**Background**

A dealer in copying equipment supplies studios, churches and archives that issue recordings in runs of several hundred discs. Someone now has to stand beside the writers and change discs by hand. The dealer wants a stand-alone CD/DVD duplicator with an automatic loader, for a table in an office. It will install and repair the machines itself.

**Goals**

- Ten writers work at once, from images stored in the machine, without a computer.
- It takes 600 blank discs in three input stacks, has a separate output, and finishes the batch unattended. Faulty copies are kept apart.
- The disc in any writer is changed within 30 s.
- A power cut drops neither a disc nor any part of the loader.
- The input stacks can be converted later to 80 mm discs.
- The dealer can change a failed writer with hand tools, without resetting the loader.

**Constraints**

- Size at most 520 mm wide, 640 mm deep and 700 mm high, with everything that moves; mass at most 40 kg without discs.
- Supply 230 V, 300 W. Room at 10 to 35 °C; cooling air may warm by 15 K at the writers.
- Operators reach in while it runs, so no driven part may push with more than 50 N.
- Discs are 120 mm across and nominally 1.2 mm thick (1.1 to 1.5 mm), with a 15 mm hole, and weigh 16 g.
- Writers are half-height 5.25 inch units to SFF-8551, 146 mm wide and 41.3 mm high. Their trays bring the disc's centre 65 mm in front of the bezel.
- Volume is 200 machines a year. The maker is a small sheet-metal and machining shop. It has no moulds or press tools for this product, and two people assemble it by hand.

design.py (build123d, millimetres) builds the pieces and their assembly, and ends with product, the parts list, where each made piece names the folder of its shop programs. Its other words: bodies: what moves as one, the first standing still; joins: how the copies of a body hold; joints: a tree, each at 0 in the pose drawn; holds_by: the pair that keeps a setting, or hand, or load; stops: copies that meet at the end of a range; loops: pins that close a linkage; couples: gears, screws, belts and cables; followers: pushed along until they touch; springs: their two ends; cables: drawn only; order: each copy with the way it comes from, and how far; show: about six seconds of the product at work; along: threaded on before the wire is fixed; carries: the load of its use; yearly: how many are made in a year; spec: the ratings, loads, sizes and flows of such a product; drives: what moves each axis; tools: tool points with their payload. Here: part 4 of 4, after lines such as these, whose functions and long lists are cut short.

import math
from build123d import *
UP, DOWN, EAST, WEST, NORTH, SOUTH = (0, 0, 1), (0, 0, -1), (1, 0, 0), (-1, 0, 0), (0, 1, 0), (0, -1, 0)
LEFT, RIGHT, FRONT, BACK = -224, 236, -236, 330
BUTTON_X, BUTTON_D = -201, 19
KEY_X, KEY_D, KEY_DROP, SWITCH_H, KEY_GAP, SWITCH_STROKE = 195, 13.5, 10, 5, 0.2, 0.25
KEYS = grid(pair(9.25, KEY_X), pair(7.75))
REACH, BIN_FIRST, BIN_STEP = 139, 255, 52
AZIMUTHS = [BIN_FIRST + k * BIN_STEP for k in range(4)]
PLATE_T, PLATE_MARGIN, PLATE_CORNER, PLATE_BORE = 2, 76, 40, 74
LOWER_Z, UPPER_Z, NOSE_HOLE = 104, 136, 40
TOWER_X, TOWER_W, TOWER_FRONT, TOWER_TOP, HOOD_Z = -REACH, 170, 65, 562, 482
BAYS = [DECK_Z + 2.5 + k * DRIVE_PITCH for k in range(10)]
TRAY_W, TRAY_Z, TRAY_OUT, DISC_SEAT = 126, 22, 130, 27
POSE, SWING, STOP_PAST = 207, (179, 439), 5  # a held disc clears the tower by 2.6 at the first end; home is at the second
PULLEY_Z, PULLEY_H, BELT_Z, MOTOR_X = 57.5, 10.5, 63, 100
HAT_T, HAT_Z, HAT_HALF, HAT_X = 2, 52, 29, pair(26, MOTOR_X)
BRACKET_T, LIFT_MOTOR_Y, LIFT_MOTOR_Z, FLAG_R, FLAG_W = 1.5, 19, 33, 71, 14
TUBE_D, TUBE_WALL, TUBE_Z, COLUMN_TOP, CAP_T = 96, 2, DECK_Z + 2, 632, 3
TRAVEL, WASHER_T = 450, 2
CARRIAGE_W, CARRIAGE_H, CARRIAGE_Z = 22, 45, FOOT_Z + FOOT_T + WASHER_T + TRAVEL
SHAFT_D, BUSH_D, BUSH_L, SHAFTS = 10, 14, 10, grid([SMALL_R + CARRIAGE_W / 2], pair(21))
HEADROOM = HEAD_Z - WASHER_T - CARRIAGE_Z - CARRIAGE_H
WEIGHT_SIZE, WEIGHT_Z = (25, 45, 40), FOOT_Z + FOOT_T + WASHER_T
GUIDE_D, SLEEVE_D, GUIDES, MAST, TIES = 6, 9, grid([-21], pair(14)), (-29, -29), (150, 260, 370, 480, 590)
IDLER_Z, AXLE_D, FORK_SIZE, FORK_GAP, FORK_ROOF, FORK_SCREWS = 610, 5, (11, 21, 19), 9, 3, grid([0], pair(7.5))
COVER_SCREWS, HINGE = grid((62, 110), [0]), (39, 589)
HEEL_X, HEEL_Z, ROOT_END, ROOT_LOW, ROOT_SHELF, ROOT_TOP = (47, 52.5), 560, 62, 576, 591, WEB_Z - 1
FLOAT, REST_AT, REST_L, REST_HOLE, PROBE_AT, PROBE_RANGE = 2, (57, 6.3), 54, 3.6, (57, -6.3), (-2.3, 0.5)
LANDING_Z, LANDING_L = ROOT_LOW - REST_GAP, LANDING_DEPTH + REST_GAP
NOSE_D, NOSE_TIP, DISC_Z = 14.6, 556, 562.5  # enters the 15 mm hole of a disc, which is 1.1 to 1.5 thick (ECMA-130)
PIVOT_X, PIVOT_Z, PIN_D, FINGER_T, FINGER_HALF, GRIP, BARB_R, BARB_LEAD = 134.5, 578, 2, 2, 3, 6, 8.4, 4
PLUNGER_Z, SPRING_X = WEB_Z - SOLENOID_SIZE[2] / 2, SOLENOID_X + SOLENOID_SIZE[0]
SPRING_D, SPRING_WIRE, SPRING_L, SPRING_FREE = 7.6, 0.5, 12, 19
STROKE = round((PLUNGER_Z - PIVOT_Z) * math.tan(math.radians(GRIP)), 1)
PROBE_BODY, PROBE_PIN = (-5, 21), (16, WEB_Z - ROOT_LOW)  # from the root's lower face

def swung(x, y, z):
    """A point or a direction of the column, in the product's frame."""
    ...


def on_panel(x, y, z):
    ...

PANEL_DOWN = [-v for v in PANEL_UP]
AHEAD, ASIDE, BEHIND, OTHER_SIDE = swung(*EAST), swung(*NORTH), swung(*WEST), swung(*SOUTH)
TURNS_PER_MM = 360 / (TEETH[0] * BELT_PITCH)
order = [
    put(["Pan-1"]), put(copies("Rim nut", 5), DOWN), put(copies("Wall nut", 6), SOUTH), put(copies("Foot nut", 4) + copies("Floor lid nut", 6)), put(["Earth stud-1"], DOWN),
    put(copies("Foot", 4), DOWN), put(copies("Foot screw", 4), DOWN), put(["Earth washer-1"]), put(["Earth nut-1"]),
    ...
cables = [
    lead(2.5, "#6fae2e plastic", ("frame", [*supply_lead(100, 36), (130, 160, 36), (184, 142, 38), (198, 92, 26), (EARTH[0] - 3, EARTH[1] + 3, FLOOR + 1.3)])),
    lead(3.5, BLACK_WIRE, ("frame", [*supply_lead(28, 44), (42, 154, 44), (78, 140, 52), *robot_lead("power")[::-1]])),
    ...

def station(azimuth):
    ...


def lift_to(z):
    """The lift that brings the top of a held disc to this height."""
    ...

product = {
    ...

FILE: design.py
    "joints": [
        {"name": "swing", "type": "hinge", "on": "frame", "moves": "column", "at": [0, 0, 90], "axis": UP, "range": [station(a) for a in SWING]},
        {"name": "lift", "type": "slide", "on": "column", "moves": "arm", "at": swung(SHAFTS[0][0], 0, CARRIAGE_Z + CARRIAGE_H / 2), "axis": UP, "range": [-TRAVEL, HEADROOM]},
        {"name": "float", "type": "hinge", "on": "arm", "moves": "picker", "at": swung(HINGE[0], 0, HINGE[1]), "axis": OTHER_SIDE, "range": [0, FLOAT]},
        {"name": "grip", "type": "slide", "on": "picker", "moves": "plunger", "at": swung(SPRING_X, 0, PLUNGER_Z), "axis": BEHIND, "range": [0, STROKE]},
        {"name": "finger", "type": "hinge", "on": "picker", "moves": "finger", "at": swung(PIVOT_X, 0, PIVOT_Z), "axis": OTHER_SIDE},
        {"name": "counterweight", "type": "slide", "on": "column", "moves": "counterweight", "at": swung(GUIDES[0][0], 0, WEIGHT_Z + WEIGHT_SIZE[2] / 2), "axis": UP, "range": [-HEADROOM, TRAVEL]},
        {"name": "swing rotor", "type": "hinge", "on": "frame", "moves": "swing rotor", "at": [MOTOR_X, 0, HAT_Z], "axis": UP},
        {"name": "lift rotor", "type": "hinge", "on": "column", "moves": "lift rotor", "at": swung(0, LIFT_MOTOR_Y, LIFT_MOTOR_Z), "axis": OTHER_SIDE},
        {"name": "idler", "type": "hinge", "on": "column", "moves": "idler", "at": [0, 0, IDLER_Z], "axis": OTHER_SIDE},
        {"name": "probe", "type": "slide", "on": "arm", "moves": "probe", "at": swung(*PROBE_AT, ROOT_LOW + PROBE_BODY[1]), "axis": UP, "range": list(PROBE_RANGE)},
        {"name": "button", "type": "slide", "on": "frame", "moves": "button", "at": on_panel(BUTTON_X, 0, 0), "axis": PANEL_DOWN, "range": [0, 2], "holds_by": ["Power button-1", "Power button cap-1"]},
        *[{"name": f"key {k}", "type": "slide", "on": "frame", "moves": f"key {k}", "at": on_panel(x, y, 0), "axis": PANEL_DOWN, "range": [0, KEY_GAP + SWITCH_STROKE], "holds_by": "hand"} for k, (x, y) in enumerate(KEYS, 1)],  # the switch's own spring lifts each key
        *[{"name": f"tray {k}", "type": "slide", "on": "frame", "moves": f"tray {k}", "at": [TOWER_X, TOWER_FRONT, bay + DISC_SEAT], "axis": SOUTH, "range": [0, TRAY_OUT]} for k, bay in enumerate(BAYS, 1)],
    ],
    # The swing's range is the controller's; its pin meets a buffer 5 degrees past each end.
    "stops": [
        {"joint": "lift", "at": -TRAVEL, "between": ["Carriage-1", "Lift buffer-1"]}, {"joint": "lift", "at": HEADROOM, "between": ["Carriage-1", "Lift buffer-3"]},
        {"joint": "float", "at": 0, "between": ["Rest spacer-1", "Arm root-1"]}, {"joint": "float", "at": FLOAT, "between": ["Rest washer-1", "Arm root-1"]},
    ],
    "loops": [{"type": "slot", "between": ["finger", "plunger"], "at": swung(PIVOT_X, 0, PLUNGER_Z), "axis": ASIDE, "along": UP}],
    # The lift belt is drawn at rest on the column; carriage and counterweight are clamped to its two runs
    "couples": [
        {"follows": "swing rotor", "drive": "swing", "between": ["Motor pulley-1", "Swing pulley-1"], "belt": "Swing belt-1"},
        {"follows": "lift rotor", "drive": "lift", "ratio": TURNS_PER_MM, "between": ["Motor pulley-2", "Belt clamp-1"], "belt": "Lift belt-1"},
        {"follows": "idler", "drive": "lift rotor", "between": ["Idler-1", "Motor pulley-2"], "belt": "Lift belt-1"},
        {"follows": "counterweight", "drive": "lift rotor", "ratio": -1 / TURNS_PER_MM, "between": ["Belt clamp-2", "Motor pulley-2"], "belt": "Lift belt-1"},
    ],
    "followers": [{"joint": "float", "between": ["Rest spacer-1", "Arm root-1"], "toward": -1}, {"joint": "probe", "between": ["Probe pin-1", "Arm frame-1"], "toward": 1}],
    "springs": [{"copy": "Grip spring-1", "from": ["picker", swung(SPRING_X, 0, PLUNGER_Z)], "to": ["plunger", swung(SPRING_X + SPRING_L, 0, PLUNGER_Z)]},
                {"copy": "Landing spring-1", "from": ["arm", swung(*REST_AT, LANDING_Z + LANDING_L)], "to": ["picker", swung(*REST_AT, LANDING_Z)]}],
    # Microstepped at 1 A, a stepper gives 0.7 of its holding torque; "rated" is what is left at full speed on 12 V.
    "drives": [
        {"joint": "swing", "by": ["Swing motor-1", "Swing rotor-1"], "rated": 1.3, "peak": 1.6, "speed": 120},
        {"joint": "lift", "by": ["Lift motor-1", "Lift rotor-1"], "rated": 15, "peak": 30, "speed": 250},
        {"joint": "grip", "by": ["Solenoid-1", "Plunger-1"], "rated": 4, "peak": 5, "speed": 30},
        *[{"joint": f"tray {k}", "by": [f"Writer-{k}", f"Tray-{k}"], "rated": 3, "peak": 6, "speed": 100} for k in range(1, len(BAYS) + 1)],
    ],
    "tools": [{"on": "Gripper nose-1", "at": swung(REACH, 0, DISC_Z), "payload_kg": 0.016}],
    "carries": [{"on": ["Upper bin plate-1"], "newtons": 100}],  # 600 discs
    "cables": cables,
    "order": order,
    "show": [
        {"move": {"swing": station(AZIMUTHS[2])}, "seconds": 1.3},
        {"move": {"lift": lift_to(UPPER_Z + PLATE_T + 1.2), "grip": STROKE}, "seconds": 1.7},
        {"move": {"grip": 0}, "seconds": 0.2},
        {"move": {"lift": -60}, "seconds": 1.5},
        {"move": {"swing": station(180), "tray 6": TRAY_OUT}, "seconds": 1.5},
        {"move": {"lift": lift_to(BAYS[5] + DISC_SEAT + 2)}, "seconds": 0.8},
        {"move": {"grip": STROKE}, "seconds": 0.2},
        {"move": {"lift": 0, "grip": 0}, "seconds": 0.9},
        {"move": {"swing": 0, "tray 6": 0}, "seconds": 1.3},
    ],
    "spec": {"grams": 30000, "size": [RIGHT - LEFT, BACK - FRONT, COLUMN_TOP], "volts": 230, "watts": 300,
             "mates": [["Swing motor bracket-1", "NEMA 17"]]},
}
